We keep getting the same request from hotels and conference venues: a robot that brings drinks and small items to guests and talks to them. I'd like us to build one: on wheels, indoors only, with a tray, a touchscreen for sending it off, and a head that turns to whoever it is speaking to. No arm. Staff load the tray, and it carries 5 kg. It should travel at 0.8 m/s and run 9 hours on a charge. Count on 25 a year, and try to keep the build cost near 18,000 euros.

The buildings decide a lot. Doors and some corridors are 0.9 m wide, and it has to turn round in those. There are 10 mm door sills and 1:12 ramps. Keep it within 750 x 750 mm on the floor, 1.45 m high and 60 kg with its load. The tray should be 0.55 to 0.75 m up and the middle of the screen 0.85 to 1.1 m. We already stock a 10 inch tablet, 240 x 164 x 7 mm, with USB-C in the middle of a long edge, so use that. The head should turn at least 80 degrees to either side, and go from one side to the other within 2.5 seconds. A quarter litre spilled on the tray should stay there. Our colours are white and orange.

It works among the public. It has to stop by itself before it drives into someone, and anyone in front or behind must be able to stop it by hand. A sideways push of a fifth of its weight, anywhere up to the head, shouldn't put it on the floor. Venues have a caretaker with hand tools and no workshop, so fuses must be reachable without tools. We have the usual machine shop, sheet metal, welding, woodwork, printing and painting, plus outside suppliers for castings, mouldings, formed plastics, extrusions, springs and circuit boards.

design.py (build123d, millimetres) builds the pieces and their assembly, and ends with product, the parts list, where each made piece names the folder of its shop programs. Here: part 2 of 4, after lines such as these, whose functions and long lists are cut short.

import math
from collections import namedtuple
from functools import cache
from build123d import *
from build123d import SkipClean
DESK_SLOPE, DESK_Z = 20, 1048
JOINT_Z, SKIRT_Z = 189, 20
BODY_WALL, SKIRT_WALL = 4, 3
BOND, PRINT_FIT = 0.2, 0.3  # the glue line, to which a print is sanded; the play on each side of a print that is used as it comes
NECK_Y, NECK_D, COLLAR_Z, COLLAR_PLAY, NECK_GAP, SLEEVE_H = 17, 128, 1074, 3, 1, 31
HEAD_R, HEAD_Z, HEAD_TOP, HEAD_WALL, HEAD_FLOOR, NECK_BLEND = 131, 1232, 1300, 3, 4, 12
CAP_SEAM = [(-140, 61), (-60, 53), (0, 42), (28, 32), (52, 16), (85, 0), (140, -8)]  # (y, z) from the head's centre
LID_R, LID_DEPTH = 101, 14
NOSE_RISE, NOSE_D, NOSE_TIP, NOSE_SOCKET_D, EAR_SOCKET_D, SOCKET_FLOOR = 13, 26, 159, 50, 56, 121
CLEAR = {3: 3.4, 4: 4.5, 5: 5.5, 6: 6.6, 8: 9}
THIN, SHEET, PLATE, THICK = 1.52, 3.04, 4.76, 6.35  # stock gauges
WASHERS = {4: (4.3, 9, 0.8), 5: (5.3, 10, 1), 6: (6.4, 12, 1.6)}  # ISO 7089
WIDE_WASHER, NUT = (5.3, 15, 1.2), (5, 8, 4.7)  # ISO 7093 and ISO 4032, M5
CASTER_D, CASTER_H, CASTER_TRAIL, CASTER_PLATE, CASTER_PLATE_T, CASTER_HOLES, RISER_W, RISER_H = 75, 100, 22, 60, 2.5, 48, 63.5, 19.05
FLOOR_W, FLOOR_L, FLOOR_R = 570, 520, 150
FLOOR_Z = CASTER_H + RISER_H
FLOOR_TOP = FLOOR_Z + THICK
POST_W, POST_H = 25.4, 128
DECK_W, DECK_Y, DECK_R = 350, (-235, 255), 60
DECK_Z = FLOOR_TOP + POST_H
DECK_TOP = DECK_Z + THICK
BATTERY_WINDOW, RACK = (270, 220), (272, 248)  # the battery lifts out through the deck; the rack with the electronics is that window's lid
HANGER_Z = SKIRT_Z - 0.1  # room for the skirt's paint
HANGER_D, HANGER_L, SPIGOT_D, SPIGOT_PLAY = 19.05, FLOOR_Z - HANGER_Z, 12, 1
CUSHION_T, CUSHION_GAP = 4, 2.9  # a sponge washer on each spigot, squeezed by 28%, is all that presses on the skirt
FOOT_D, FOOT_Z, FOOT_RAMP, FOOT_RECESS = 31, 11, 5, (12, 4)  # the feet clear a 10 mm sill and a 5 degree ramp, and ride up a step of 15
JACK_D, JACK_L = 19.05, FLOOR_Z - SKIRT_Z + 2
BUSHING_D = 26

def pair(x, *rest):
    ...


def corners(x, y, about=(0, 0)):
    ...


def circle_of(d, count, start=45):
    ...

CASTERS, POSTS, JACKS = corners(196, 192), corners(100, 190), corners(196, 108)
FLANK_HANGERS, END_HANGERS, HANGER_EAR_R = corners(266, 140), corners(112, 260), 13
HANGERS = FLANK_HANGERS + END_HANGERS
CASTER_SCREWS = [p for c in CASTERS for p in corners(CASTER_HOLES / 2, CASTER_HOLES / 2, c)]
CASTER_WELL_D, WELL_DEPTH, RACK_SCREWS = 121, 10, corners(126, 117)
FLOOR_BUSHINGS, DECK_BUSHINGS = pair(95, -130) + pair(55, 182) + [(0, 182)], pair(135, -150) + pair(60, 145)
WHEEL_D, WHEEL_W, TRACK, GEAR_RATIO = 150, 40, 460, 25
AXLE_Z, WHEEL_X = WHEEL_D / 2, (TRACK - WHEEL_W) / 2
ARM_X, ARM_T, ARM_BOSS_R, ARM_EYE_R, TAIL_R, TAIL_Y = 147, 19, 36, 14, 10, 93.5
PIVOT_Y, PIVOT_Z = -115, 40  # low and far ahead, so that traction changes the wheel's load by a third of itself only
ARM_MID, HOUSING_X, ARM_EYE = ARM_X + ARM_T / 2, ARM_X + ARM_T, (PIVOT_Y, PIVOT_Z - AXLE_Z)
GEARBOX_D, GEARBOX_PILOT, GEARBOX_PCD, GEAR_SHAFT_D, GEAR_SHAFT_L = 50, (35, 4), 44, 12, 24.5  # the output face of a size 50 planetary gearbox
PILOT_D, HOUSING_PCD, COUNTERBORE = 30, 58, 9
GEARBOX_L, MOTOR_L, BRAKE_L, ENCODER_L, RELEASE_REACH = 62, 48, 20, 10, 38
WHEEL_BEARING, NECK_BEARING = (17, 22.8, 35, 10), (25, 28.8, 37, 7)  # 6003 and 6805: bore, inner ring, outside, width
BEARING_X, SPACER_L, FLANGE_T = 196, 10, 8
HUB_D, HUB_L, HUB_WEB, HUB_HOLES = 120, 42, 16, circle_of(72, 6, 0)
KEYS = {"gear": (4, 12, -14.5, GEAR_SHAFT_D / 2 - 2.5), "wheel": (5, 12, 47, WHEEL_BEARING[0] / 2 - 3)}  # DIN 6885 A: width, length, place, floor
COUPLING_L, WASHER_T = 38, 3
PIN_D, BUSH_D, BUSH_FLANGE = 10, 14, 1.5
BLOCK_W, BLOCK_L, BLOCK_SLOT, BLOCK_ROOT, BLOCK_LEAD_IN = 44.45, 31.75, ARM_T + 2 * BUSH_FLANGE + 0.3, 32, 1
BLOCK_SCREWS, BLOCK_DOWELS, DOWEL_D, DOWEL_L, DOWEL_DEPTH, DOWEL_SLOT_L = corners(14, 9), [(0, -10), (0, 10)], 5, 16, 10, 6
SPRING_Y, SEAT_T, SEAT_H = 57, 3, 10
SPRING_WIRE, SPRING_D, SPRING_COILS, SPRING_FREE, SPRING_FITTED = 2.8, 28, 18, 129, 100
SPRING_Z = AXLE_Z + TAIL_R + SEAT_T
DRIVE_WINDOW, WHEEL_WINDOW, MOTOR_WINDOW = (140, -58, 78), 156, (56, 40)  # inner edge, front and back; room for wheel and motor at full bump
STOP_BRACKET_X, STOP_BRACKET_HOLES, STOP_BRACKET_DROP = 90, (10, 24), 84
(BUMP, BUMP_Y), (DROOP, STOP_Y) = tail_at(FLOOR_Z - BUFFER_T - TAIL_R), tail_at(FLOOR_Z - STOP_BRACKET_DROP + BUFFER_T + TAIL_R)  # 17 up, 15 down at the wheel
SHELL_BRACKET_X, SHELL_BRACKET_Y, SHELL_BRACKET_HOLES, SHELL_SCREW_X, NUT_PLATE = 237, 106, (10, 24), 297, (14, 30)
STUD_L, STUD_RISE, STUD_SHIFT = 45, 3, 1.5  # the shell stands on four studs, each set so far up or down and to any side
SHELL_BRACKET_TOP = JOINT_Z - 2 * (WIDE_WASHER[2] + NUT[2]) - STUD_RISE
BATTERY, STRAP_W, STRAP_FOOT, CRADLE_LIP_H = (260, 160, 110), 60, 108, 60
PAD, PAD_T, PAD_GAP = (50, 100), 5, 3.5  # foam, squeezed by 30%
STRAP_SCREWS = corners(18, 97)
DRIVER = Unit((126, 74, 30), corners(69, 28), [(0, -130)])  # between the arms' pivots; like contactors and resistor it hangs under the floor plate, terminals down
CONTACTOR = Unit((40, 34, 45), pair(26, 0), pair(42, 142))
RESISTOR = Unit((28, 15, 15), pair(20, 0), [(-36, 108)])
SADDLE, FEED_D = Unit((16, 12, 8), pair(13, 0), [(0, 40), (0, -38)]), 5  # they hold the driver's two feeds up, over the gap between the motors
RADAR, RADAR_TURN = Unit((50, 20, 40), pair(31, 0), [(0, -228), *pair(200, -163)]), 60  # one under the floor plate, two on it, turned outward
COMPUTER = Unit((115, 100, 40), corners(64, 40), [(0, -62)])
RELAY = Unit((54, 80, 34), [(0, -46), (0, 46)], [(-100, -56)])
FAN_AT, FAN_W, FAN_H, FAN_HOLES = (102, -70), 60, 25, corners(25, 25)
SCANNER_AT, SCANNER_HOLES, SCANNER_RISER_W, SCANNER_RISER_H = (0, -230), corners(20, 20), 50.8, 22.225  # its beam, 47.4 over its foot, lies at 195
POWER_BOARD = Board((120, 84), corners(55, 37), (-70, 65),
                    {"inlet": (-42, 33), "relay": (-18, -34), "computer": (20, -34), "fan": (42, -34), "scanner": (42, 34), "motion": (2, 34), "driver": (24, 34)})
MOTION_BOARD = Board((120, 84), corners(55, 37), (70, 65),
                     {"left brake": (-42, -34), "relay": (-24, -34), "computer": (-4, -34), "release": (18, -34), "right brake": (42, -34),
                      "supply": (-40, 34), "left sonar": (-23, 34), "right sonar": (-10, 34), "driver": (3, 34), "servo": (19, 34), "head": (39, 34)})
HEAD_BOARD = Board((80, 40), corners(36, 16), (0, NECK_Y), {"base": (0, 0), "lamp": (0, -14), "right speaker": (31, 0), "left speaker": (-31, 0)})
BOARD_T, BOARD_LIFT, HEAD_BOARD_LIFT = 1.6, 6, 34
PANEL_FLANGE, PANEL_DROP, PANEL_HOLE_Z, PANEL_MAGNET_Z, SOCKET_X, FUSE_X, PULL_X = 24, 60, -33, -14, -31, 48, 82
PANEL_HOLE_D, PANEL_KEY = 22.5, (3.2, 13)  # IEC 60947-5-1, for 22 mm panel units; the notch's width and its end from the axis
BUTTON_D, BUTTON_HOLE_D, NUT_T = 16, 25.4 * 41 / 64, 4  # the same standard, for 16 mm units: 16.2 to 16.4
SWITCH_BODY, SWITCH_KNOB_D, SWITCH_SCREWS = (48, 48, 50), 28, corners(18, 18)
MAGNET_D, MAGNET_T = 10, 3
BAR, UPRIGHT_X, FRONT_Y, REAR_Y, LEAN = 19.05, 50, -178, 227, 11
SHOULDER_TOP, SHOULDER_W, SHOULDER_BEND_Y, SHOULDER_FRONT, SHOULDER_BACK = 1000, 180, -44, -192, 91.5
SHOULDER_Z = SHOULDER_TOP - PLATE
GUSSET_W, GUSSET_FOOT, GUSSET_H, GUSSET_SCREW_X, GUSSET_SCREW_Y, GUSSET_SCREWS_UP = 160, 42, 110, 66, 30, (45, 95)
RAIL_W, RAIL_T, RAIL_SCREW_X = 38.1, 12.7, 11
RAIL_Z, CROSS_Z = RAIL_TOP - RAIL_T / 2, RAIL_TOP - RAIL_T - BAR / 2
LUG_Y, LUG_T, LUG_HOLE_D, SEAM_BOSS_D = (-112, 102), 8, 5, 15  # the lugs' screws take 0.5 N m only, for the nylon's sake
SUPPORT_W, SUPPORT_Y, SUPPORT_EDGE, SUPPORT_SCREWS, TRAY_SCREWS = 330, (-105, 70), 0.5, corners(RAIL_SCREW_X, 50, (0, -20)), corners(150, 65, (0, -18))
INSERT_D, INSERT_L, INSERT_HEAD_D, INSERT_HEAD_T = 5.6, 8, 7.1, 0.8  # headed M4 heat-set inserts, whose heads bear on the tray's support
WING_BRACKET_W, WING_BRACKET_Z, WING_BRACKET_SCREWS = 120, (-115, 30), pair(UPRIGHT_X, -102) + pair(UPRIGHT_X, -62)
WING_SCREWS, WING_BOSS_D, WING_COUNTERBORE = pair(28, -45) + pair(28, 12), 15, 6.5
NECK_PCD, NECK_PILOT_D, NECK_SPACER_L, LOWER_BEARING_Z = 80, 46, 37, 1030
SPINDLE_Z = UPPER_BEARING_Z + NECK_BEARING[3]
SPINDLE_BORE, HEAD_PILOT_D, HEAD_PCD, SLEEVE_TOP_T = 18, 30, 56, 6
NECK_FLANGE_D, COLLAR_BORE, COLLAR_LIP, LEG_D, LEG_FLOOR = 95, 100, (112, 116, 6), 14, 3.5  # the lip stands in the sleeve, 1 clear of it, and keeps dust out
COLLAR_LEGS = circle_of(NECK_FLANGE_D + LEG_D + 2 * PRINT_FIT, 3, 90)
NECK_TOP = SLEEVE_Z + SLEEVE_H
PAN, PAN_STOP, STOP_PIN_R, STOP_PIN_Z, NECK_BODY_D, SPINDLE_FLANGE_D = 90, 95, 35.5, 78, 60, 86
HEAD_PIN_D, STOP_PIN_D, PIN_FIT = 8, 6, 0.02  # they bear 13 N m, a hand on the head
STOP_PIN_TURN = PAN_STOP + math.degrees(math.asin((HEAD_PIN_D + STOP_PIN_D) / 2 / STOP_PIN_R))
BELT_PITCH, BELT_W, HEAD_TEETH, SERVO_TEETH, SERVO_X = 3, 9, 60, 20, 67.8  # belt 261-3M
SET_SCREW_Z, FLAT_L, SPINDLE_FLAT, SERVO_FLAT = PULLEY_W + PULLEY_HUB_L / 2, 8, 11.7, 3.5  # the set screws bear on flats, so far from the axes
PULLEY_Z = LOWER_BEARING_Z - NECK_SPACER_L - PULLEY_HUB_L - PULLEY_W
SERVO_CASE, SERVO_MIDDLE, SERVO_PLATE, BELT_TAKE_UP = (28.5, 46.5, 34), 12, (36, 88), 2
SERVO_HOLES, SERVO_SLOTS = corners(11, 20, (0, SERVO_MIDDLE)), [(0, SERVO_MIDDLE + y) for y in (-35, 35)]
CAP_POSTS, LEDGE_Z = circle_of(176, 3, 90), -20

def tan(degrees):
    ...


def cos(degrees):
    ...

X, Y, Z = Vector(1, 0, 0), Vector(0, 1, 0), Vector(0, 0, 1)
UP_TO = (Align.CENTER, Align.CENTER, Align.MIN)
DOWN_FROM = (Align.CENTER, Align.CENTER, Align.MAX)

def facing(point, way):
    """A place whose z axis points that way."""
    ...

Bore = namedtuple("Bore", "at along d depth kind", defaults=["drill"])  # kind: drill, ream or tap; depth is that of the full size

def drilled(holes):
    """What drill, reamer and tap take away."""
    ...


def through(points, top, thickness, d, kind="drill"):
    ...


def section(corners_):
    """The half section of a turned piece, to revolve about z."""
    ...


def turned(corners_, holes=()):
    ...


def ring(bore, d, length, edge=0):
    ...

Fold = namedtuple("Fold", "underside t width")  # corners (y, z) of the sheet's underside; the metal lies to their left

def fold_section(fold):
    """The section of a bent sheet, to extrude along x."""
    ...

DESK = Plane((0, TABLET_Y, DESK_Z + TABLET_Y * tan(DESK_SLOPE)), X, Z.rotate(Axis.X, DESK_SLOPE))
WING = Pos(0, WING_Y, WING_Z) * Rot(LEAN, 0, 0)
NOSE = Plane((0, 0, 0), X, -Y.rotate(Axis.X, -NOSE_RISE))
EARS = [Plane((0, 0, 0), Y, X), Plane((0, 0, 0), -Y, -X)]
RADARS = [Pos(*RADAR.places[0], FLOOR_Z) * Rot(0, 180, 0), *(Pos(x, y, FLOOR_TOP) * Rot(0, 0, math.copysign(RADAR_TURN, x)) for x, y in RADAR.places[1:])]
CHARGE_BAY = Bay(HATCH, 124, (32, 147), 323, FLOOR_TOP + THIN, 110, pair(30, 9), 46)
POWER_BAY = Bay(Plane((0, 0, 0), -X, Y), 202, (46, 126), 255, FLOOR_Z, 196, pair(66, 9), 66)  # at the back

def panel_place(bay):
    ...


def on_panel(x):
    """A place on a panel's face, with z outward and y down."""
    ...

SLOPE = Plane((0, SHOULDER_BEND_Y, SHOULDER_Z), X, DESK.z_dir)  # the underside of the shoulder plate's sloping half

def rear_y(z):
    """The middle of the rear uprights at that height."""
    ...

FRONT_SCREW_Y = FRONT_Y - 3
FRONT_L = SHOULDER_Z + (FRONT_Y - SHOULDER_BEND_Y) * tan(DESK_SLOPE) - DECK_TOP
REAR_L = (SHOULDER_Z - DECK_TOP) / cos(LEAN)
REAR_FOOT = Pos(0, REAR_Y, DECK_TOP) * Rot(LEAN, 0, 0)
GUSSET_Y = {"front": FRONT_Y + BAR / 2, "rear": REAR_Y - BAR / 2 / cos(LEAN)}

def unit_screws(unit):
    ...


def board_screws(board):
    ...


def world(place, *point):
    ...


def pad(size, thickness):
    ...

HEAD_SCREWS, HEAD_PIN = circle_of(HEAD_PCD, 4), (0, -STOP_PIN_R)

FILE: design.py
def head_ball(wall):
    """The ball with its neck, about the ball's centre, less a wall."""
    r, foot, top = HEAD_R - wall, NECK_TOP - HEAD_Z + (HEAD_FLOOR if wall else 0), HEAD_TOP - HEAD_Z - wall
    centre = Vector(NECK_D / 2 + NECK_BLEND, -math.sqrt((HEAD_R + NECK_BLEND) ** 2 - (NECK_D / 2 + NECK_BLEND) ** 2))
    throat, chin, brim = (NECK_D / 2 - wall, centre.Y), centre.normalized() * r, (math.sqrt(r * r - top * top), top)
    with BuildPart() as ball:
        with BuildSketch(Plane.XZ):
            with BuildLine():
                Polyline(brim, (0, top), (0, foot), (throat[0], foot), throat)
                TangentArc(throat, chin, tangent=(0, 1))
                ThreePointArc(chin, (r, 0), brim)
            make_face()
        revolve(axis=Axis.Z)
    return ball.part


def above_seam(lift):
    with BuildSketch(Plane.YZ) as above:
        with BuildLine():
            seam = Spline(*[(y, z + lift) for y, z in CAP_SEAM])
            Polyline(seam @ 1, (CAP_SEAM[-1][0], 100), (CAP_SEAM[0][0], 100), seam @ 0)
        make_face()
    return above.sketch


def make_head_bowl():
    foot = NECK_TOP - HEAD_Z + HEAD_FLOOR
    sockets = [(NOSE, NOSE_SOCKET_D, NOSE_D)] + [(ear, EAR_SOCKET_D, 34) for ear in EARS]
    with BuildPart() as bowl:
        for plane, d, _ in sockets:
            with Locations(plane.offset(SOCKET_FLOOR - HEAD_WALL)):
                Cylinder(d / 2 + HEAD_WALL, 20, align=UP_TO)
        with BuildSketch(Plane.XY.offset(LEDGE_Z + 2)):  # ledges for the cap's magnets
            with PolarLocations(math.hypot(*CAP_POSTS[0]), len(CAP_POSTS), 90):
                Circle(10)
                Rectangle(50, 8, align=(Align.MIN, Align.CENTER))
        extrude(amount=-10)
        add(head_ball(HEAD_WALL / 2), mode=Mode.INTERSECT)
        add(head_ball(0) - head_ball(HEAD_WALL))
        extrude(above_seam(0), HEAD_R + 1, both=True, mode=Mode.SUBTRACT)
        for plane, d, bore in sockets:
            with Locations(plane.offset(SOCKET_FLOOR)):
                Cylinder(d / 2, 20, align=UP_TO, mode=Mode.SUBTRACT)
                Cylinder(bore / 2, 10, mode=Mode.SUBTRACT)
        with Locations(*[(x, y, LEDGE_Z) for x, y in CAP_POSTS]):
            Cylinder(7 + 2 * PRINT_FIT, 3, align=UP_TO, mode=Mode.SUBTRACT)
            Cylinder(MAGNET_D / 2 + 0.2, MAGNET_T, align=DOWN_FROM, mode=Mode.SUBTRACT)
        with Locations(*[(x, y, foot) for x, y in HEAD_BOARD.holes]):  # posts for the head board
            Cylinder(3.5, HEAD_BOARD_LIFT, align=UP_TO)
        with Locations(*[(x, y, foot + HEAD_BOARD_LIFT) for x, y in HEAD_BOARD.holes]):
            Cylinder(1.15, 10, align=DOWN_FROM, mode=Mode.SUBTRACT)
        with BuildSketch(Plane.XY.offset(foot)):
            Circle(HEAD_PILOT_D / 2 + PRINT_FIT)
            with Locations(*HEAD_SCREWS):
                Circle(CLEAR[4] / 2)
            with Locations(HEAD_PIN):
                Circle(HEAD_PIN_D / 2 + PRINT_FIT)
        extrude(amount=-HEAD_FLOOR, mode=Mode.SUBTRACT)
    return bowl.part


def make_head_cap():
    top, wall = HEAD_TOP - HEAD_Z, HEAD_WALL
    with BuildPart() as cap:
        add(head_ball(0))
        fillet(cap.edges().group_by(Axis.Z)[-1], 4)
        add(head_ball(wall), mode=Mode.SUBTRACT)
        extrude(above_seam(0.5), HEAD_R + 1, both=True, mode=Mode.INTERSECT)
        with Locations((0, 0, top - 1)):  # the sunken lid
            Cone(LID_R - 3, LID_R + wall, LID_DEPTH + wall - 1, align=DOWN_FROM)
        with Locations((0, 0, top)):
            Cone(LID_R - 5, LID_R, LID_DEPTH, align=DOWN_FROM, mode=Mode.SUBTRACT)
        with Locations(*[(x, y, LEDGE_Z) for x, y in CAP_POSTS]):
            Cylinder(7, top - LID_DEPTH - 1 - LEDGE_Z, align=UP_TO)
            Cylinder(MAGNET_D / 2 + 0.2, MAGNET_T, align=UP_TO, mode=Mode.SUBTRACT)
    return cap.part


def dome(d, edge, crown, bore=0):
    """The half section of a crowned button."""
    with BuildSketch(Plane.XZ) as half:
        with BuildLine():
            Polyline((bore / 2, crown), (bore / 2, 0), (d / 2, 0), (d / 2, edge))
            TangentArc((bore / 2, crown), (d / 2, edge), tangent=(1, 0))
        make_face()
    return half.sketch


BEZEL_H, BEZEL_WEB = 17, 3


def make_nose_bezel():
    with BuildPart() as bezel:
        revolve(dome(NOSE_SOCKET_D - 5, 9, BEZEL_H, NOSE_D + 2), Axis.Z)
        revolve(section([(BUTTON_HOLE_D + PRINT_FIT, BEZEL_H - BEZEL_WEB), (NOSE_D + 2, BEZEL_H - BEZEL_WEB), (NOSE_D + 2, BEZEL_H),
                         (BUTTON_HOLE_D + PRINT_FIT, BEZEL_H)]), Axis.Z)  # the stop button's seat
    return bezel.part


def make_ear_grille():
    with BuildPart() as grille:
        revolve(dome(EAR_SOCKET_D - 10, 4, 12), Axis.Z)
        revolve(dome(EAR_SOCKET_D - 18, 3, 9.5), Axis.Z, mode=Mode.SUBTRACT)
        with Locations((0, 0), *circle_of(11, 6), *circle_of(22, 12), *circle_of(33, 18)):
            Cylinder(1.25, 30, mode=Mode.SUBTRACT)
    return grille.part


# ================================================================ chassis
STOP_BRACKET_SCREWS = [p for y in STOP_BRACKET_HOLES for p in pair(STOP_BRACKET_X + y, STOP_Y)]
SHELL_BRACKET_SCREWS = [p for y in SHELL_BRACKET_HOLES for p in corners(SHELL_BRACKET_X + y, SHELL_BRACKET_Y)]
PIVOT_SCREWS, PIVOT_DOWELS = ([(side * ARM_MID + x, PIVOT_Y + y) for side in (1, -1) for x, y in holes] for holes in (BLOCK_SCREWS, BLOCK_DOWELS))
CHARGE_FIXINGS, POWER_FIXINGS = ([tuple(world(panel_place(bay), x, y))[:2] for x, y in bay.screws] for bay in (CHARGE_BAY, POWER_BAY))
RADAR_SCREWS = [tuple(world(place, x, y))[:2] for place in RADARS for x, y in RADAR.holes]
SCANNER_SCREWS = [(SCANNER_AT[0] + x, SCANNER_AT[1] + y) for x, y in SCANNER_HOLES]
HUNG_SCREWS = [p for unit in (DRIVER, CONTACTOR, RESISTOR, SADDLE) for p in unit_screws(unit)]
FLOOR_HOLES = (through(CASTER_SCREWS, THICK, THICK, 6, "tap")
               + through(STOP_BRACKET_SCREWS + SHELL_BRACKET_SCREWS + STRAP_SCREWS, THICK, THICK, 5, "tap")
               + through(HUNG_SCREWS + RADAR_SCREWS + CHARGE_FIXINGS + POWER_FIXINGS, THICK, THICK, 4, "tap")
               + through(SCANNER_SCREWS, THICK, THICK, CLEAR[3]))
DOWEL_HOLES = through(PIVOT_DOWELS[::2], THICK, THICK, DOWEL_D + PIN_FIT, "ream")


def dowel_slots():
    """A pivot block's front dowel stands in a hole; its rear one stands in a slot that points to that hole."""
    with BuildSketch() as slots:
        with Locations(*PIVOT_DOWELS[1::2]):
            SlotOverall(DOWEL_SLOT_L, DOWEL_D + PIN_FIT, rotation=90)
    return slots.sketch


def make_floor_plate():
    x0, y0, y1 = DRIVE_WINDOW
    with BuildPart() as plate:
        with BuildSketch() as outline:
            RectangleRounded(FLOOR_W, FLOOR_L, FLOOR_R)
            with Locations(*END_HANGERS):
                Circle(HANGER_EAR_R)
            with Locations(*pair(x0 + 100, (y0 + y1) / 2)):  # open to the edge, so that the wheel slides off
                RectangleRounded(200, y1 - y0, 6, mode=Mode.SUBTRACT)
            with Locations(*pair(WHEEL_X - 6 + 100, 0)):
                RectangleRounded(200, WHEEL_WINDOW, 6, mode=Mode.SUBTRACT)
            fillet([v for v in outline.vertices() if abs(v.X) > FLOOR_W / 2 - 0.1 and abs(v.Y) < WHEEL_WINDOW / 2 + 1], 3)
            with Locations(*pair(ARM_X - GEARBOX_L - MOTOR_L / 2, 0)):
                RectangleRounded(*MOTOR_WINDOW, 6, mode=Mode.SUBTRACT)
            for points, d in ((POSTS + HANGERS, CLEAR[8]), (PIVOT_SCREWS + JACKS, CLEAR[6]), (FLOOR_BUSHINGS, BUSHING_D)):
                with Locations(*points):
                    Circle(d / 2, mode=Mode.SUBTRACT)
            add(dowel_slots(), mode=Mode.SUBTRACT)
        extrude(amount=THICK)
        add(drilled(FLOOR_HOLES + DOWEL_HOLES), mode=Mode.SUBTRACT)
    return plate.part


UPRIGHT_SCREWS = pair(UPRIGHT_X, FRONT_Y) + pair(UPRIGHT_X, REAR_Y)
GUSSET_FOOT_SCREWS = pair(GUSSET_SCREW_X, GUSSET_Y["front"] + GUSSET_SCREW_Y) + pair(GUSSET_SCREW_X, GUSSET_Y["rear"] - GUSSET_SCREW_Y)
FAN_SCREWS = [(FAN_AT[0] + x, FAN_AT[1] + y) for x, y in FAN_HOLES]
BOARD_SCREWS = board_screws(POWER_BOARD) + board_screws(MOTION_BOARD)
DECK_HOLES = through(GUSSET_FOOT_SCREWS, THICK, THICK, 5, "tap") + through(RACK_SCREWS, THICK, THICK, 4, "tap")
RACK_HOLES = (through(unit_screws(COMPUTER) + unit_screws(RELAY), PLATE, PLATE, 4, "tap") + through(BOARD_SCREWS + FAN_SCREWS, PLATE, PLATE, 3, "tap")
              + through(RACK_SCREWS, PLATE, PLATE, CLEAR[4]))
NUT_PLATE_HOLES = through([(0, 0)], THICK, THICK, 5, "tap")


def make_deck_plate():
    with BuildPart() as plate:
        with BuildSketch():
            with Locations((0, sum(DECK_Y) / 2)):
                RectangleRounded(DECK_W, DECK_Y[1] - DECK_Y[0], DECK_R)
            RectangleRounded(*BATTERY_WINDOW, 6, mode=Mode.SUBTRACT)
            for points, d in ((POSTS, CLEAR[8]), (UPRIGHT_SCREWS + pair(ARM_MID, SPRING_Y), CLEAR[6]), (DECK_BUSHINGS, BUSHING_D)):
                with Locations(*points):
                    Circle(d / 2, mode=Mode.SUBTRACT)
        extrude(amount=THICK)
        add(drilled(DECK_HOLES), mode=Mode.SUBTRACT)
    return plate.part


def make_rack_plate():
    with BuildPart() as plate:
        with BuildSketch():
            RectangleRounded(*RACK, 8)
            with Locations(FAN_AT):
                Circle(FAN_W / 2 - 2, mode=Mode.SUBTRACT)
        extrude(amount=PLATE)
        add(drilled(RACK_HOLES), mode=Mode.SUBTRACT)
    return plate.part


def make_nut_plate():
    """Bonded on a grip's foot; the chassis hangs on four of them when the robot is lifted by its grips."""
    with BuildPart() as plate:
        with BuildSketch():
            RectangleRounded(*NUT_PLATE, 3)
        extrude(amount=THICK)
        add(drilled(NUT_PLATE_HOLES), mode=Mode.SUBTRACT)
    return plate.part


def bar(w, h, length, holes, start=0, end=0):
    """A sawn bar along z, its ends bevelled about x."""
    with BuildPart() as piece:
        with BuildSketch(Plane.YZ):
            Polygon(*[(y, z + y * tan(bevel)) for y, z, bevel in ((-h / 2, 0, start), (h / 2, 0, start), (h / 2, length, end), (-h / 2, length, end))], align=None)
        extrude(amount=w / 2, both=True)
        add(drilled(holes), mode=Mode.SUBTRACT)
    return piece.part


def tapped_ends(d, depth, length):
    return [Bore((0, 0, 0), Z, d, depth, "tap"), Bore((0, 0, length), -Z, d, depth, "tap")]


Bar = namedtuple("Bar", "w h length holes start end", defaults=[0, 0])
BASE_POST = Bar(POST_W, POST_W, POST_H, tapped_ends(8, 18, POST_H))
CASTER_RISER = Bar(RISER_W, RISER_H, RISER_W, [Bore((x, RISER_H / 2, z), -Y, CLEAR[6], RISER_H + 1) for x, z in corners(CASTER_HOLES / 2, CASTER_HOLES / 2, (0, RISER_W / 2))])
SCANNER_RISER = Bar(SCANNER_RISER_W, SCANNER_RISER_H, SCANNER_RISER_W,
                    [Bore((x, SCANNER_RISER_H / 2, SCANNER_RISER_W / 2 + z), -Y, CLEAR[3], SCANNER_RISER_H + 1) for x, z in SCANNER_HOLES])
JACK_POST, JACK_HOLE = [(0, 0), (JACK_D, 0, 1), (JACK_D, JACK_L, 0.5), (0, JACK_L)], Bore((0, 0, JACK_L), -Z, 6, 15, "tap")
SPIGOT_L, FOOT_T = SKIRT_Z + SKIRT_WALL + CUSHION_GAP - HANGER_Z, HANGER_Z - FOOT_Z
HANGER = [(0, 0), (SPIGOT_D, 0, 0.5), (SPIGOT_D, SPIGOT_L), (HANGER_D, SPIGOT_L, 0.5), (HANGER_D, HANGER_L, 0.5), (0, HANGER_L)]
HANGER_HOLES = [Bore((0, 0, 0), Z, 6, 14, "tap"), Bore((0, 0, HANGER_L), -Z, 8, 17, "tap")]
SKIRT_FOOT = [(FOOT_RECESS[0], 0, 0.3), (FOOT_D - 2 * FOOT_RAMP, 0), (FOOT_D, FOOT_RAMP), (FOOT_D, FOOT_T, 0.5), (CLEAR[6], FOOT_T), (CLEAR[6], FOOT_RECESS[1]), FOOT_RECESS]


def make_base_post():
    return bar(*BASE_POST)


def make_caster_riser():
    return bar(*CASTER_RISER)


def make_scanner_riser():
    return bar(*SCANNER_RISER)


def make_jack_post():
    """Four of them reach through the skirt: on a stand of four pins the robot rests on these, and the skirt slides down the pins."""
    return turned(JACK_POST, [JACK_HOLE])


def make_skirt_hanger():
    """Its spigot reaches through the skirt, so that the screw clamps the foot to it, steel on steel."""
    return turned(HANGER, HANGER_HOLES)


def make_skirt_foot():
    """The skirt lies on eight of them; they are also the anti-tip feet, which catch a robot that is pushed off its casters."""
    return turned(SKIRT_FOOT)


SHELL_BRACKET = Fold([(0, 0), (43, 0), (43, SHELL_BRACKET_TOP - FLOOR_TOP - SHEET), (70, SHELL_BRACKET_TOP - FLOOR_TOP - SHEET)], SHEET, 50)
STOP_BRACKET = Fold([(0, -SHEET), (45, -SHEET), (45, -STOP_BRACKET_DROP - SHEET), (80, -STOP_BRACKET_DROP - SHEET)], SHEET, 24)
CRADLE_LIP_X = BATTERY[0] / 2 + PAD_GAP + THIN
BATTERY_CRADLE = Fold([(-CRADLE_LIP_X, CRADLE_LIP_H), (-CRADLE_LIP_X, 0), (CRADLE_LIP_X, 0), (CRADLE_LIP_X, CRADLE_LIP_H)], THIN, 2 * STRAP_FOOT)
STRAP_IN, STRAP_H = BATTERY[1] / 2 + PAD_GAP, BATTERY[2] + PAD_GAP
BATTERY_STRAP = Fold([(-STRAP_FOOT, 0), (-STRAP_IN, 0), (-STRAP_IN, STRAP_H), (STRAP_IN, STRAP_H), (STRAP_IN, 0), (STRAP_FOOT, 0)], THIN, STRAP_W)
CHARGE_PANEL, POWER_PANEL = (Fold([(0, -THIN), (PANEL_FLANGE, -THIN), (PANEL_FLANGE, -PANEL_DROP)], THIN, bay.panel_w) for bay in (CHARGE_BAY, POWER_BAY))


def bracket(fold, *holes):
    """A bent sheet with upright holes: (points, diameter) for each size."""
    with BuildPart() as piece:
        extrude(fold_section(fold), fold.width / 2, both=True)
        for points, d in holes:
            with Locations(*points):
                Cylinder(d / 2, 300, mode=Mode.SUBTRACT)
    return piece.part


def make_shell_bracket():
    """Its wide hole and the two nuts on the stud let the body be centred on the chassis, and stood plumb round the collar."""
    with BuildPart() as piece:
        add(bracket(SHELL_BRACKET, ([(0, y) for y in SHELL_BRACKET_HOLES], CLEAR[5]), ([(0, SHELL_SCREW_X - SHELL_BRACKET_X)], NUT[0] + 2 * STUD_SHIFT)))
        chamfer(piece.edges().filter_by(Axis.Z).group_by(Axis.Y)[-1], 12)
    return piece.part


def make_stop_bracket():
    return bracket(STOP_BRACKET, ([(0, y) for y in STOP_BRACKET_HOLES], CLEAR[5]))


def make_battery_cradle():
    return bracket(BATTERY_CRADLE, ([(y, x) for x, y in STRAP_SCREWS], CLEAR[5]))


def make_battery_strap():
    return bracket(BATTERY_STRAP, (STRAP_SCREWS, CLEAR[5]))


def make_battery_pad():
    return pad(PAD, PAD_T)


def keyed_hole():
    with BuildSketch() as hole:
        Circle(PANEL_HOLE_D / 2)
        Rectangle(*PANEL_KEY, align=(Align.CENTER, Align.MIN))
    return hole.sketch


def make_charge_panel():
    tip = world(panel_place(CHARGE_BAY).inverse(), *CASTER_SCREWS[0])  # a caster's screw ends under the flange
    with BuildPart() as panel:
        add(bracket(CHARGE_PANEL, (CHARGE_BAY.screws, CLEAR[4]), ([(tip.X, tip.Y)], CLEAR[8])))
        extrude(on_panel(SOCKET_X) * keyed_hole(), -THIN, mode=Mode.SUBTRACT)
    return panel.part


def make_power_panel():
    with BuildPart() as panel:
        add(bracket(POWER_PANEL, (POWER_BAY.screws, CLEAR[4])))
        for x in (FUSE_X, -FUSE_X):
            extrude(on_panel(x) * keyed_hole(), -THIN, mode=Mode.SUBTRACT)
        with BuildSketch(Plane(on_panel(0))):
            Circle(SWITCH_KNOB_D / 2 + 1)
            with Locations(*pair(PULL_X, 0)):
                Circle(BUTTON_HOLE_D / 2)
            with Locations(*SWITCH_SCREWS):
                Circle(CLEAR[4] / 2)
        extrude(amount=-THIN, mode=Mode.SUBTRACT)
    return panel.part


def bare_board(board):
    with BuildPart() as bare:
        with BuildSketch():
            Rectangle(*board.size)
            with Locations(*board.holes):
                Circle(1.6, mode=Mode.SUBTRACT)
        extrude(amount=BOARD_T)
    return bare.part


def make_power_board():
    return bare_board(POWER_BOARD)


def make_motion_board():
    return bare_board(MOTION_BOARD)


def make_head_board():
    return bare_board(HEAD_BOARD)


# ================================================================ drive
GEARBOX_SCREWS, HOUSING_SCREWS = circle_of(GEARBOX_PCD, 4, 0), circle_of(HOUSING_PCD, 4)
SEAT_HOLE = Bore((SPRING_Y, TAIL_R, ARM_T / 2), -Y, 5, 2 * TAIL_R + 2, "tap")


def arm_eye(hand):
    return ARM_EYE[0], hand * ARM_EYE[1]


def arm_outline(hand):
    """hand: 1 for the right arm, -1 for the left, which is its mirror image."""
    eye = Vector(arm_eye(hand))
    spread = math.degrees(math.acos((ARM_BOSS_R - ARM_EYE_R) / eye.length))
    a, b = (eye.normalized().rotate(Axis.Z, turn) for turn in (spread, -spread))
    with BuildSketch() as outline:
        Circle(ARM_BOSS_R)
        with Locations(eye):
            Circle(ARM_EYE_R)
        Polygon(eye + a * ARM_EYE_R, a * ARM_BOSS_R, b * ARM_BOSS_R, eye + b * ARM_EYE_R, align=None)
        SlotCenterPoint((TAIL_Y / 2, 0), (TAIL_Y, 0), 2 * TAIL_R)
        fillet([v for v in outline.vertices() if 20 < v.X < ARM_BOSS_R and abs(abs(v.Y) - TAIL_R) < 0.1], 8)
    return outline.sketch

def swing_arm(hand):
    with BuildPart() as arm:
        extrude(arm_outline(hand), ARM_T)
        with Locations((0, 0, ARM_T)):
            Hole(PILOT_D / 2)
            with Locations(arm_eye(hand)):
                Hole(BUSH_D / 2)
            with Locations(*GEARBOX_SCREWS):
                CounterBoreHole(CLEAR[4] / 2, 4, COUNTERBORE)
            with Locations(*HOUSING_SCREWS):
                Hole(2.5)
        Cylinder(GEARBOX_PILOT[0] / 2, GEARBOX_PILOT[1] + 1, align=UP_TO, mode=Mode.SUBTRACT)
        mouths = [e for face in arm.faces().sort_by(Axis.Z)[::len(arm.faces()) - 1] for e in face.edges().filter_by(GeomType.CIRCLE) if e.is_closed]
        chamfer([e for e in mouths if 2 * e.radius > BUSH_D - 1], 0.5)
        add(drilled([SEAT_HOLE]), mode=Mode.SUBTRACT)
    return arm.part


def make_right_swing_arm():
    return swing_arm(1)


def make_left_swing_arm():
    return swing_arm(-1)


BLOCK_TOP = FLOOR_Z - PIVOT_Z
BLOCK_TAPS = [Bore((x, y, BLOCK_TOP), -Z, 6, 17, "tap") for x, y in BLOCK_SCREWS]
BLOCK_REAMS = [Bore((x, y, BLOCK_TOP), -Z, DOWEL_D - PIN_FIT, DOWEL_DEPTH, "ream") for x, y in BLOCK_DOWELS]


def make_pivot_block():
    """Two dowels set the wheel's direction."""
    with BuildPart() as block:
        with Locations((0, 0, -ARM_EYE_R)):
            Box(BLOCK_W, BLOCK_L, BLOCK_TOP + ARM_EYE_R, align=UP_TO)
            Box(BLOCK_SLOT, BLOCK_L, BLOCK_ROOT + ARM_EYE_R, align=UP_TO, mode=Mode.SUBTRACT)
        chamfer([e for e in block.edges().group_by(Axis.Z)[0].filter_by(Axis.Y) if abs(e.center().X) < BLOCK_SLOT / 2 + 1], BLOCK_LEAD_IN)
        Cylinder(PIN_D / 2, BLOCK_W, rotation=(0, 90, 0), mode=Mode.SUBTRACT)
        chamfer([e for e in block.edges().filter_by(GeomType.CIRCLE) if abs(e.arc_center.X) > BLOCK_W / 2 - 1], 0.5)
        add(drilled(BLOCK_TAPS + BLOCK_REAMS), mode=Mode.SUBTRACT)
    return block.part


CLIP_GROOVE = (8, BLOCK_W + 0.1, 1.1)  # for DIN 6799 8: diameter, place, width
PIN_SHANK = PIN_D - 0.08  # the bushes close by 0.04 when they are pressed in
PIVOT_PIN = [(0, -3), (14, -3, 0.5), (14, 0), (PIN_SHANK, 0), (PIN_SHANK, CLIP_GROOVE[1]), CLIP_GROOVE[:2], (CLIP_GROOVE[0], sum(CLIP_GROOVE[1:])),
             (PIN_SHANK, sum(CLIP_GROOVE[1:])), (PIN_SHANK, BLOCK_W + 4, 0.5), (0, BLOCK_W + 4)]
PIVOT_BUSH = [(PIN_D, -BUSH_FLANGE, 0.3), (18, -BUSH_FLANGE, 0.3), (18, 0), (BUSH_D + 0.05, 0), (BUSH_D + 0.05, 9, 0.5), (PIN_D, 9, 0.3)]


def bearing_cup(bearing, pilot, flange, body, bore, seat, clip, length):
    """A flanged housing: one bore for two bearings between a shoulder and a retaining ring."""
    d = bearing[2] + 0.015  # H7: the outer rings stand still under their load, and slide in
    return [(bore, -4, 0.3), (pilot - 0.04, -4, 0.4), (pilot - 0.04, 0), (flange, 0, 0.5), (flange, FLANGE_T, 0.5), (body, FLANGE_T), (body, length, 0.5),
            (d, length, 0.5), (d, clip + 1.6), (bearing[2] + 2, clip + 1.6), (bearing[2] + 2, clip), (d, clip), (d, seat), (bore, seat)]


OUTER_BEARING_X = BEARING_X + WHEEL_BEARING[3] + SPACER_L
CLIP_X = OUTER_BEARING_X + WHEEL_BEARING[3]
BEARING_HOUSING = bearing_cup(WHEEL_BEARING, PILOT_D, 69, 46, 27, BEARING_X - HOUSING_X, CLIP_X - HOUSING_X, CLIP_X + 4 - HOUSING_X)
HOUSING_HOLES = through(HOUSING_SCREWS, FLANGE_T, FLANGE_T, CLEAR[5])
AXLE_L, COLLAR_L = WHEEL_X + HUB_L - 1 - BEARING_X, 6
AXLE_STUB, AXLE_SEAT = (GEAR_SHAFT_D - 0.07, ARM_X + GEAR_SHAFT_L + 1.5 - BEARING_X), WHEEL_BEARING[0] + 0.01  # the stub floats in the coupling; k6
AXLE = [(0, AXLE_STUB[1]), (*AXLE_STUB, 0.5), (AXLE_STUB[0], -COLLAR_L), (22, -COLLAR_L, 0.3), (22, 0, 0.3), (AXLE_SEAT, 0),
        (AXLE_SEAT, CLIP_X - BEARING_X + 1), (WHEEL_BEARING[0] - 0.03, CLIP_X - BEARING_X + 2), (WHEEL_BEARING[0] - 0.03, AXLE_L, 0.8), (0, AXLE_L)]
AXLE_HOLE = Bore((0, 0, AXLE_L), -Z, 6, 15, "tap")
AXLE_SPACER, WHEEL_OUTER_SPACER = ring(WHEEL_BEARING[0] + 0.1, 22, SPACER_L, 0.3), ring(30, WHEEL_BEARING[2] - 0.1, SPACER_L, 0.3)
COUPLING = ring(GEAR_SHAFT_D, 25, COUPLING_L, 0.5)
WHEEL_HUB = [(HUB_D - 12, 0, 0.5), (HUB_D, 0, 1), (HUB_D, HUB_L, 1), (WHEEL_BEARING[0], HUB_L, 0.5), (WHEEL_BEARING[0], HUB_L - HUB_WEB, 0.5),
             (HUB_D - 12, HUB_L - HUB_WEB)]
HUB_LIGHTENING = through(HUB_HOLES, HUB_L, HUB_WEB, 20)
WHEEL_WASHER = ring(CLEAR[6], 28, WASHER_T, 0.3)
KEYWAYS = {"gear": GEAR_SHAFT_D / 2 + 1.8, "wheel": WHEEL_BEARING[0] / 2 + 2.3}  # DIN 6885 hub depths, from the axis
SPRING_SPIGOT_D = SPRING_D - 2 * SPRING_WIRE - 0.6
SPRING_SEAT = [(CLEAR[5], 0), (SPRING_D, 0, 0.3), (SPRING_D, SEAT_T, 0.3), (SPRING_SPIGOT_D, SEAT_T), (SPRING_SPIGOT_D - 3, SEAT_H), (CLEAR[5], SEAT_H)]
SPRING_POST_L = DECK_Z - SPRING_Z - SPRING_FITTED
SPRING_POST = [(0, -20), (16, -20), (SPRING_SPIGOT_D, -5), (SPRING_SPIGOT_D, 0), (SPRING_D, 0, 0.5), (SPRING_D, SPRING_POST_L, 0.5), (0, SPRING_POST_L)]
SPRING_POST_HOLE = Bore((0, 0, SPRING_POST_L), -Z, 6, 15, "tap")


def key_outline(which):
    width, length, place, floor = KEYS[which]
    with BuildSketch(Plane((floor, 0, place), Z, X)) as outline:
        SlotOverall(length, width)
    return outline.sketch


def keyed(piece, which):
    with BuildPart() as hub:
        add(piece)
        Box(KEYWAYS[which], KEYS[which][0], 200, align=(Align.MIN, Align.CENTER, Align.CENTER), mode=Mode.SUBTRACT)
    return hub.part


def make_pivot_pin():
    return turned(PIVOT_PIN)


def make_pivot_bush():
    return turned(PIVOT_BUSH)


def make_bearing_housing():
    return turned(BEARING_HOUSING, HOUSING_HOLES)


def make_axle():
    with BuildPart() as axle:
        add(turned(AXLE, [AXLE_HOLE]))
        for which in KEYS:
            extrude(key_outline(which), 5, mode=Mode.SUBTRACT)
    return axle.part


def make_axle_spacer():
    return turned(AXLE_SPACER)


def make_wheel_outer_spacer():
    return turned(WHEEL_OUTER_SPACER)


def make_coupling():
    return keyed(turned(COUPLING), "gear")


def make_wheel_hub():
    return keyed(turned(WHEEL_HUB, HUB_LIGHTENING), "wheel")


def make_wheel_washer():
    return turned(WHEEL_WASHER)


def make_spring_seat():
    return turned(SPRING_SEAT)


def make_spring_post():
    return turned(SPRING_POST, [SPRING_POST_HOLE])


def make_spring():
    return turned(ring(SPRING_D - 2 * SPRING_WIRE, SPRING_D, SPRING_FITTED))


# ================================================================ column frame and neck
def in_rear_upright(point):
    return world(REAR_FOOT.inverse(), *point)


PLUMB = Z.rotate(Axis.X, -LEAN)  # upright, as the leaning bar sees it
FRONT_UPRIGHT = Bar(BAR, BAR, FRONT_L, [
    Bore((0, 0, 0), Z, 6, 15, "tap"),
    Bore((0, FRONT_SCREW_Y - FRONT_Y, FRONT_L + (FRONT_SCREW_Y - FRONT_Y) * tan(DESK_SLOPE)), -DESK.z_dir, 6, 14, "tap"),
    Bore((BAR / 2, 0, CROSS_Z - DECK_TOP), -X, CLEAR[6], BAR + 1),
    *(Bore((0, BAR / 2, z), -Y, 5, BAR + 2, "tap") for z in GUSSET_SCREWS_UP)], 0, DESK_SLOPE)
REAR_UPRIGHT = Bar(BAR, BAR, REAR_L, [
    Bore((0, 0, 0), PLUMB, 6, 14, "tap"), Bore((0, 0, REAR_L), -PLUMB, 6, 14, "tap"),
    Bore((BAR / 2, 0, (CROSS_Z - DECK_TOP) / cos(LEAN)), -X, CLEAR[6], BAR + 1),
    *(Bore((0, -BAR / 2, z + BAR / 2 * tan(LEAN)), Y, 5, BAR + 2, "tap") for z in GUSSET_SCREWS_UP),
    *(Bore((0, BAR / 2, in_rear_upright(world(WING, 0, 0, z)).Z), -Y, 6, BAR + 2, "tap") for _, z in WING_BRACKET_SCREWS[::2])], -LEAN, -LEAN)
CROSS_L = 2 * UPRIGHT_X - BAR
CROSS_BAR = Bar(BAR, BAR, CROSS_L, tapped_ends(6, 14, CROSS_L) + [Bore((0, BAR / 2, CROSS_L / 2 + x), -Y, 5, BAR + 2, "tap") for x in (-RAIL_SCREW_X, RAIL_SCREW_X)])
RAIL_Y = (FRONT_Y - BAR / 2, rear_y(CROSS_Z) + BAR / 2)
RAIL_SCREWS = pair(RAIL_SCREW_X, FRONT_Y) + pair(RAIL_SCREW_X, rear_y(CROSS_Z))
TRAY_RAIL = Bar(RAIL_W, RAIL_T, RAIL_Y[1] - RAIL_Y[0], [*(Bore((x, -RAIL_T / 2, y - RAIL_Y[0]), Y, CLEAR[5], RAIL_T + 1) for x, y in RAIL_SCREWS),
                                                        *(Bore((x, -RAIL_T / 2, y - RAIL_Y[0]), Y, 5, RAIL_T + 2, "tap") for x, y in SUPPORT_SCREWS),
                                                        *(Bore((side * RAIL_W / 2, 0, y - RAIL_Y[0]), X * -side, 4, 10, "tap") for side in (1, -1) for y in LUG_Y)])


def make_front_upright():
    return bar(*FRONT_UPRIGHT)


def make_rear_upright():
    return bar(*REAR_UPRIGHT)


def make_cross_bar():
    return bar(*CROSS_BAR)


def make_tray_rail():
    return bar(*TRAY_RAIL)


def make_tray_support():
    with BuildPart() as support:
        with BuildSketch():
            with Locations((0, sum(SUPPORT_Y) / 2)):
                RectangleRounded(SUPPORT_W, SUPPORT_Y[1] - SUPPORT_Y[0], 30)
            with Locations(*SUPPORT_SCREWS, *TRAY_SCREWS):
                Circle(CLEAR[5] / 2, mode=Mode.SUBTRACT)
        extrude(amount=PLATE)
        chamfer(support.faces().sort_by(Axis.Z)[0].outer_wire().edges(), SUPPORT_EDGE)  # fingers reach this edge under the tray
    return support.part


def gusset_fold(lean):
    return Fold([(-GUSSET_FOOT, 0), (0, 0), (-GUSSET_H * math.sin(math.radians(lean)), GUSSET_H * cos(lean))], SHEET, GUSSET_W)


def gusset_web(lean):
    """The web's face on the uprights, with z toward the foot."""
    return Plane((0, 0, 0), X, -Y.rotate(Axis.X, lean))


def gusset(lean):
    edge, neck = GUSSET_W / 2, UPRIGHT_X + 12
    with BuildPart() as piece:
        add(bracket(gusset_fold(lean), (pair(GUSSET_SCREW_X, -GUSSET_SCREW_Y), CLEAR[5])))
        with BuildSketch(gusset_web(lean)):
            Polygon((edge, 25), (edge, GUSSET_H), (neck, GUSSET_H), align=None)
            mirror(about=Plane.YZ)
            with Locations(*[p for z in GUSSET_SCREWS_UP for p in pair(UPRIGHT_X, z)]):
                Circle(CLEAR[5] / 2)
            with Locations((0, 62)):  # lightening
                RectangleRounded(66, 64, 14)
        extrude(amount=SHEET, mode=Mode.SUBTRACT)
    return piece.part


def make_front_gusset():
    return gusset(0)


def make_rear_gusset():
    return gusset(LEAN)


SHOULDER = Fold([(SHOULDER_FRONT, (SHOULDER_FRONT - SHOULDER_BEND_Y) * tan(DESK_SLOPE)), (SHOULDER_BEND_Y, 0), (SHOULDER_BACK, 0)], PLATE, SHOULDER_W)
NECK_SCREWS = [(x, NECK_Y + y) for x, y in circle_of(NECK_PCD, 4)]
SERVO_SCREWS, TENSION_SCREWS = ([(SERVO_X + x, NECK_Y + y) for x, y in holes] for holes in (SERVO_HOLES, SERVO_SLOTS))
COLLAR_SCREWS = [(x, NECK_Y + y) for x, y in COLLAR_LEGS]
FRONT_SCREWS = [Vector(x, y, SHOULDER_Z + (y - SHOULDER_BEND_Y) * tan(DESK_SLOPE)) + DESK.z_dir * PLATE for x, y in pair(UPRIGHT_X, FRONT_SCREW_Y)]
SHOULDER_HOLES = through(TENSION_SCREWS + COLLAR_SCREWS, PLATE, PLATE, 4, "tap")


def make_shoulder_plate():
    edge = SHOULDER_W / 2
    with BuildPart() as plate:
        add(bracket(SHOULDER, ([(0, NECK_Y)], NECK_PILOT_D + 0.2), (NECK_SCREWS, CLEAR[5]), (pair(UPRIGHT_X, rear_y(SHOULDER_Z)), CLEAR[6])))
        with BuildSketch():
            Polygon((edge, 65), (edge, SHOULDER_BACK), (UPRIGHT_X + 15, SHOULDER_BACK), align=None)
            mirror(about=Plane.YZ)
            with Locations((SERVO_X - SERVO_CASE[0] / 2 - BELT_TAKE_UP - 1, NECK_Y + SERVO_MIDDLE)):  # the servo drops out through this notch
                RectangleRounded(60, SERVO_CASE[1] + 4, 2, align=(Align.MIN, Align.CENTER))
        extrude(amount=PLATE, mode=Mode.SUBTRACT)
        with BuildSketch(Pos(0, 0, -SHOULDER_Z) * SLOPE.location):
            front = (SHOULDER_FRONT - SHOULDER_BEND_Y) / cos(DESK_SLOPE)
            Polygon((edge, front + 40), (UPRIGHT_X + 15, front), (edge, front), align=None)
            mirror(about=Plane.YZ)
        extrude(amount=PLATE, mode=Mode.SUBTRACT)
        with Locations(*[facing(p - Z * SHOULDER_Z, DESK.z_dir) for p in FRONT_SCREWS]):
            Hole(CLEAR[6] / 2, 2 * PLATE)
        add(drilled(SHOULDER_HOLES), mode=Mode.SUBTRACT)
    return plate.part


SERVO_PLATE_HOLES = through(SERVO_HOLES, SHEET, SHEET, CLEAR[3])


def make_servo_plate():
    """It slides on its slots to tension the belt."""
    with BuildPart() as plate:
        with BuildSketch():
            with Locations((0, SERVO_MIDDLE)):
                RectangleRounded(*SERVO_PLATE, 5)
            Circle(9, mode=Mode.SUBTRACT)
            with Locations(*SERVO_SLOTS):
                SlotCenterToCenter(2 * BELT_TAKE_UP, CLEAR[4], mode=Mode.SUBTRACT)
        extrude(amount=SHEET)
        add(drilled(SERVO_PLATE_HOLES), mode=Mode.SUBTRACT)
    return plate.part


WING_BRACKET_HOLES = through(WING_SCREWS, THICK, THICK, 6, "tap")


def make_wing_bracket():
    low, high = WING_BRACKET_Z
    with BuildPart() as plate:
        with BuildSketch() as outline:
            Polygon(*[(side * x, z) for side in (1, -1) for x, z in [(WING_BRACKET_W / 2, low), (WING_BRACKET_W / 2, -30), (40, high)][::side]], align=None)
            fillet(outline.vertices(), 6)
            with Locations(*WING_BRACKET_SCREWS):
                Circle(CLEAR[6] / 2, mode=Mode.SUBTRACT)
        extrude(amount=THICK)
        add(drilled(WING_BRACKET_HOLES), mode=Mode.SUBTRACT)
    return plate.part


NECK_HOUSING = bearing_cup(NECK_BEARING, NECK_PILOT_D, NECK_FLANGE_D, NECK_BODY_D, 33, LOWER_BEARING_Z - SHOULDER_TOP, SPINDLE_Z - SHOULDER_TOP, SPINDLE_Z + 4 - SHOULDER_TOP)
STOP_PIN_WAYS, STOP_PIN_DEPTH = [-Y.rotate(Axis.Z, turn) for turn in (STOP_PIN_TURN, -STOP_PIN_TURN)], 7
NECK_HOUSING_HOLES = (through(circle_of(NECK_PCD, 4), FLANGE_T, FLANGE_T, 5, "tap")
                      + [Bore(way * NECK_BODY_D / 2 + Z * STOP_PIN_Z, -way, STOP_PIN_D - PIN_FIT, STOP_PIN_DEPTH, "ream") for way in STOP_PIN_WAYS])
SPINDLE_FOOT, SPINDLE_FACE, SPINDLE_END = PULLEY_Z - SPINDLE_Z - 4, NECK_TOP - SLEEVE_TOP_T - SPINDLE_Z, NECK_TOP + HEAD_FLOOR - SPINDLE_Z
SPINDLE_SEAT, SPINDLE_STEM = NECK_BEARING[0] + 0.01, NECK_BEARING[0] - 0.03  # k6; a slip fit for the pulley
SPINDLE_GROOVE_D, SPINDLE_GROOVE = 23.9, (PULLEY_Z - SPINDLE_Z - 1.3, PULLEY_Z - SPINDLE_Z)  # for DIN 471 25 x 1.2
SPINDLE_FLAT_Z = PULLEY_Z + SET_SCREW_Z - SPINDLE_Z
SPINDLE = [(SPINDLE_BORE, SPINDLE_FOOT, 1), (SPINDLE_STEM, SPINDLE_FOOT, 0.5), (SPINDLE_STEM, SPINDLE_GROOVE[0]), *((SPINDLE_GROOVE_D, z) for z in SPINDLE_GROOVE),
           (SPINDLE_STEM, SPINDLE_GROOVE[1]), (SPINDLE_STEM, LOWER_BEARING_Z - SPINDLE_Z - 2),
           (SPINDLE_SEAT, LOWER_BEARING_Z - SPINDLE_Z - 1), (SPINDLE_SEAT, 0), (28.5, 0), (28.5, SPINDLE_FACE - FLANGE_T),
           (SPINDLE_FLANGE_D, SPINDLE_FACE - FLANGE_T, 0.5), (SPINDLE_FLANGE_D, SPINDLE_FACE, 0.5), (HEAD_PILOT_D - 0.06, SPINDLE_FACE),
           (HEAD_PILOT_D - 0.06, SPINDLE_END, 1), (SPINDLE_BORE, SPINDLE_END, 1)]
SPINDLE_HOLES = through(HEAD_SCREWS, SPINDLE_FACE, FLANGE_T, 4, "tap") + through([HEAD_PIN], SPINDLE_FACE, FLANGE_T, HEAD_PIN_D - PIN_FIT, "ream")
NECK_SPACER, NECK_OUTER_SPACER = ring(NECK_BEARING[0] + 0.1, 28.5, NECK_SPACER_L, 0.2), ring(33, NECK_BEARING[2] - 0.1, NECK_SPACER_L, 0.2)


def make_neck_housing():
    return turned(NECK_HOUSING, NECK_HOUSING_HOLES)


def with_flat(shaft, flat, z):
    """A flat toward the front, for a set screw."""
    with BuildPart() as piece:
        add(shaft)
        with Locations((0, -flat, z)):
            Box(20, 5, FLAT_L, align=(Align.CENTER, Align.MAX, Align.CENTER), mode=Mode.SUBTRACT)
    return piece.part


def make_neck_spindle():
    return with_flat(turned(SPINDLE, SPINDLE_HOLES), SPINDLE_FLAT, SPINDLE_FLAT_Z)


def make_neck_outer_spacer():
    return turned(NECK_OUTER_SPACER)


def make_neck_spacer():
    return turned(NECK_SPACER)


# ================================================================ bought parts
def hexagon_socket(key, top, depth):
    return Solid.extrude(Face(Wire.make_polygon([(x, y, top) for x, y in circle_of(key / cos(30), 6, 0)])), (0, 0, -depth))


def shank(d, length):
    return [(0, -length), (d, -length, 0.12 * d), (d, 0)]


@cache
def cap_screw(d, length):
    head, key = {3: (5.5, 2.5), 4: (7, 3), 5: (8.5, 4), 6: (10, 5), 8: (13, 6)}[d]  # ISO 4762
    with BuildPart() as screw:
        revolve(section(shank(d, length) + [(head, 0), (head, d, 0.09 * d), (0, d)]), Axis.Z)
        add(hexagon_socket(key, d, 0.55 * d), mode=Mode.SUBTRACT)
    return screw.part


@cache
def button_screw(d, length):
    head, high, key = {3: (5.7, 1.65, 2), 4: (7.6, 2.2, 2.5), 5: (9.5, 2.75, 3), 6: (10.5, 3.3, 4)}[d]  # ISO 7380
    with BuildPart() as screw:
        revolve(section(shank(d, length) + [(head, 0), (head, 0.15 * high), (0.8 * head, 0.65 * high), (0.45 * head, high), (0, high)]), Axis.Z)
        add(hexagon_socket(key, high, 0.6 * high), mode=Mode.SUBTRACT)
    return screw.part


def set_screw(d, length):
    with BuildPart() as screw:
        revolve(section(shank(d, length) + [(0, 0)]), Axis.Z)
        add(hexagon_socket(d / 2, 0, d / 2), mode=Mode.SUBTRACT)
    return screw.part


def tapping_screw():
    return turned([(0, -9.5), (0.6, -9.5), (2.9, -7.2), (2.9, 0), (5.5, 0), (5.5, 1.4), (3.6, 2.4), (0, 2.4)])


def rod(d, length, edge=0):
    return turned([(0, 0), (d, 0, edge), (d, length, edge), (0, length)])


def washer(d):
    return turned(ring(*WASHERS[d]))


def cable_bushing():
    with BuildPart() as bushing:
        revolve(section([(23, -9), (BUSHING_D - 1, -9), (BUSHING_D + 0.8, -THICK - 0.1), (BUSHING_D - 0.2, -THICK - 0.1), (BUSHING_D - 0.2, 0), (30, 0), (30, 1.5),
                         (23, 1.5, 0.7)]), Axis.Z)
        with PolarLocations(BUSHING_D / 2, 6):
            Box(8, 1.5, 10, align=DOWN_FROM, mode=Mode.SUBTRACT)
    return bushing.part


def cable_tie():
    """Round an upright and the leads on its face."""
    half = [(BAR / 2, -BAR / 2), (BAR / 2, BAR / 2), (7, BAR / 2 + 4.6)]
    with BuildPart() as tie:
        with BuildSketch():
            bundle = Polygon(*half, *[(-x, y) for x, y in half[::-1]], align=None)
            offset(amount=1.2)
            with Locations((0, -BAR / 2 - 3)):
                Rectangle(6, 4)
            add(bundle, mode=Mode.SUBTRACT)
        extrude(amount=2.4, both=True)
    return tie.part


def headed_insert():
    return turned([(4, -INSERT_L), (INSERT_D, -INSERT_L), (INSERT_D, -INSERT_HEAD_T), (INSERT_HEAD_D, -INSERT_HEAD_T), (INSERT_HEAD_D, 0), (4, 0)])


def bearing_rings(bore, middle, outside, width):
    return turned([(bore, 0, 0.3), (middle, 0), (middle, width), (bore, width, 0.3)]), turned([(middle + 0.4, 0), (outside, 0, 0.3), (outside, width, 0.3), (middle + 0.4, width)])


def open_ring(bore, d, thickness, gap):
    with BuildPart() as clip:
        revolve(section(ring(bore, d, thickness)), Axis.Z)
        Box(gap, d, 10, align=(Align.CENTER, Align.MIN, Align.CENTER), mode=Mode.SUBTRACT)
    return clip.part


def key(which):
    with BuildPart() as piece:
        extrude(key_outline(which), KEYS[which][0])
    return piece.part


def tyre():
    with BuildPart() as piece:
        revolve(section(ring(HUB_D + 0.1, WHEEL_D, WHEEL_W)), Axis.Z)
        fillet([e for e in piece.edges().filter_by(GeomType.CIRCLE) if e.radius > HUB_D / 2 + 1], 5)
    return piece.part


# The gearmotor's parts share one origin, in the middle of its mounting face.
MOTOR_Z, BRAKE_Z, ENCODER_Z = -GEARBOX_L, -GEARBOX_L - MOTOR_L, -GEARBOX_L - MOTOR_L - BRAKE_L


def gearbox():
    d, high = GEARBOX_PILOT
    return turned([(8.2, MOTOR_Z), (GEARBOX_D, MOTOR_Z), (GEARBOX_D, 0, 0.5), (d - 0.03, 0), (d - 0.03, high, 0.5), (GEAR_SHAFT_D + 0.1, high), (GEAR_SHAFT_D + 0.1, -16),
                   (42, -16), (42, MOTOR_Z + 6), (8.2, MOTOR_Z + 6)], [Bore((x, y, 0), -Z, 4, 8, "tap") for x, y in GEARBOX_SCREWS])


def gearbox_output():
    width, _, _, floor = KEYS["gear"]
    with BuildPart() as output:
        revolve(section([(0, -44), (40, -44), (40, -16.1), (GEAR_SHAFT_D - 0.02, -16.1), (GEAR_SHAFT_D - 0.02, GEAR_SHAFT_L, 0.5), (0, GEAR_SHAFT_L)]), Axis.Z)
        with BuildSketch(Plane((floor, 0, GEAR_SHAFT_L - 9), Z, X)):
            SlotOverall(14, width)
        extrude(amount=width)
    return output.part


def motor_stator():
    return turned([(8.1, BRAKE_Z), (57, BRAKE_Z, 1), (57, MOTOR_Z, 1), (8.1, MOTOR_Z), (8.1, MOTOR_Z - 7), (31, MOTOR_Z - 7), (31, BRAKE_Z + 7), (8.1, BRAKE_Z + 7)])


def motor_rotor():
    return turned([(0, ENCODER_Z - 6), (8, ENCODER_Z - 6), (8, BRAKE_Z + 7.1), (30, BRAKE_Z + 7.1), (30, MOTOR_Z - 7.1), (8, MOTOR_Z - 7.1), (8, MOTOR_Z + 7),
                   (12, MOTOR_Z + 7), (12, -44.5), (0, -44.5)])


def motor_brake():
    with BuildPart() as brake:
        revolve(section([(8.2, ENCODER_Z), (48, ENCODER_Z, 1), (48, BRAKE_Z), (8.2, BRAKE_Z)]), Axis.Z)
        with Locations((RELEASE_REACH, 0, BRAKE_Z - BRAKE_L / 2)):  # the case of its hand release's lever, with the stop for a Bowden cable
            Box(18, 14, 12, align=(Align.MAX, Align.CENTER, Align.CENTER))
    return brake.part


def motor_encoder():
    return turned([(0, ENCODER_Z - ENCODER_L), (36, ENCODER_Z - ENCODER_L, 1), (36, ENCODER_Z), (8.4, ENCODER_Z), (8.4, ENCODER_Z - 7), (0, ENCODER_Z - 7)])


# A caster's plate and fork have their origin on the floor, under the swivel.
def caster_plate():
    with BuildPart() as plate:
        with BuildSketch(Plane.XY.offset(CASTER_H)):
            RectangleRounded(CASTER_PLATE, CASTER_PLATE, 6)
            with Locations(*corners(CASTER_HOLES / 2, CASTER_HOLES / 2)):
                Circle(CLEAR[6] / 2, mode=Mode.SUBTRACT)
        extrude(amount=-CASTER_PLATE_T)
        revolve(section([(0, 85), (16, 85), (16, 87.9), (10, 87.9), (10, 91), (44, 91), (44, CASTER_H - 1), (0, CASTER_H - 1)]), Axis.Z)
    return plate.part


def caster_fork():
    with BuildPart() as fork:
        with BuildSketch(Plane.YZ):
            Polygon((-15, 89), (CASTER_TRAIL - 9, 30), (CASTER_TRAIL + 9, 30), (CASTER_TRAIL + 9, 50), (15, 89), align=None)
        extrude(amount=15, both=True)
        Box(25, 100, 200, mode=Mode.SUBTRACT)
        revolve(section([(10.1, 88), (44, 88), (44, 90.95), (10.1, 90.95)]), Axis.Z)
        with Locations((0, CASTER_TRAIL, CASTER_D / 2)):
            Cylinder(4, 34, rotation=(0, 90, 0))
    return fork.part


def caster_wheel():
    return turned([(8.1, -12.4), (20, -12.4), (20, -8), (55, -8), (55, -11.5), (CASTER_D, -11.5, 3), (CASTER_D, 11.5, 3), (55, 11.5), (55, 8), (20, 8), (20, 12.4), (8.1, 12.4)])


def battery():
    with BuildPart() as pack:
        Box(*BATTERY, align=UP_TO)
        fillet(pack.edges(), 4)
        with Locations((-90, BATTERY[1] / 2, 75)):  # keyed sockets for load, charger and data
            Box(50, 16, 20)
    return pack.part
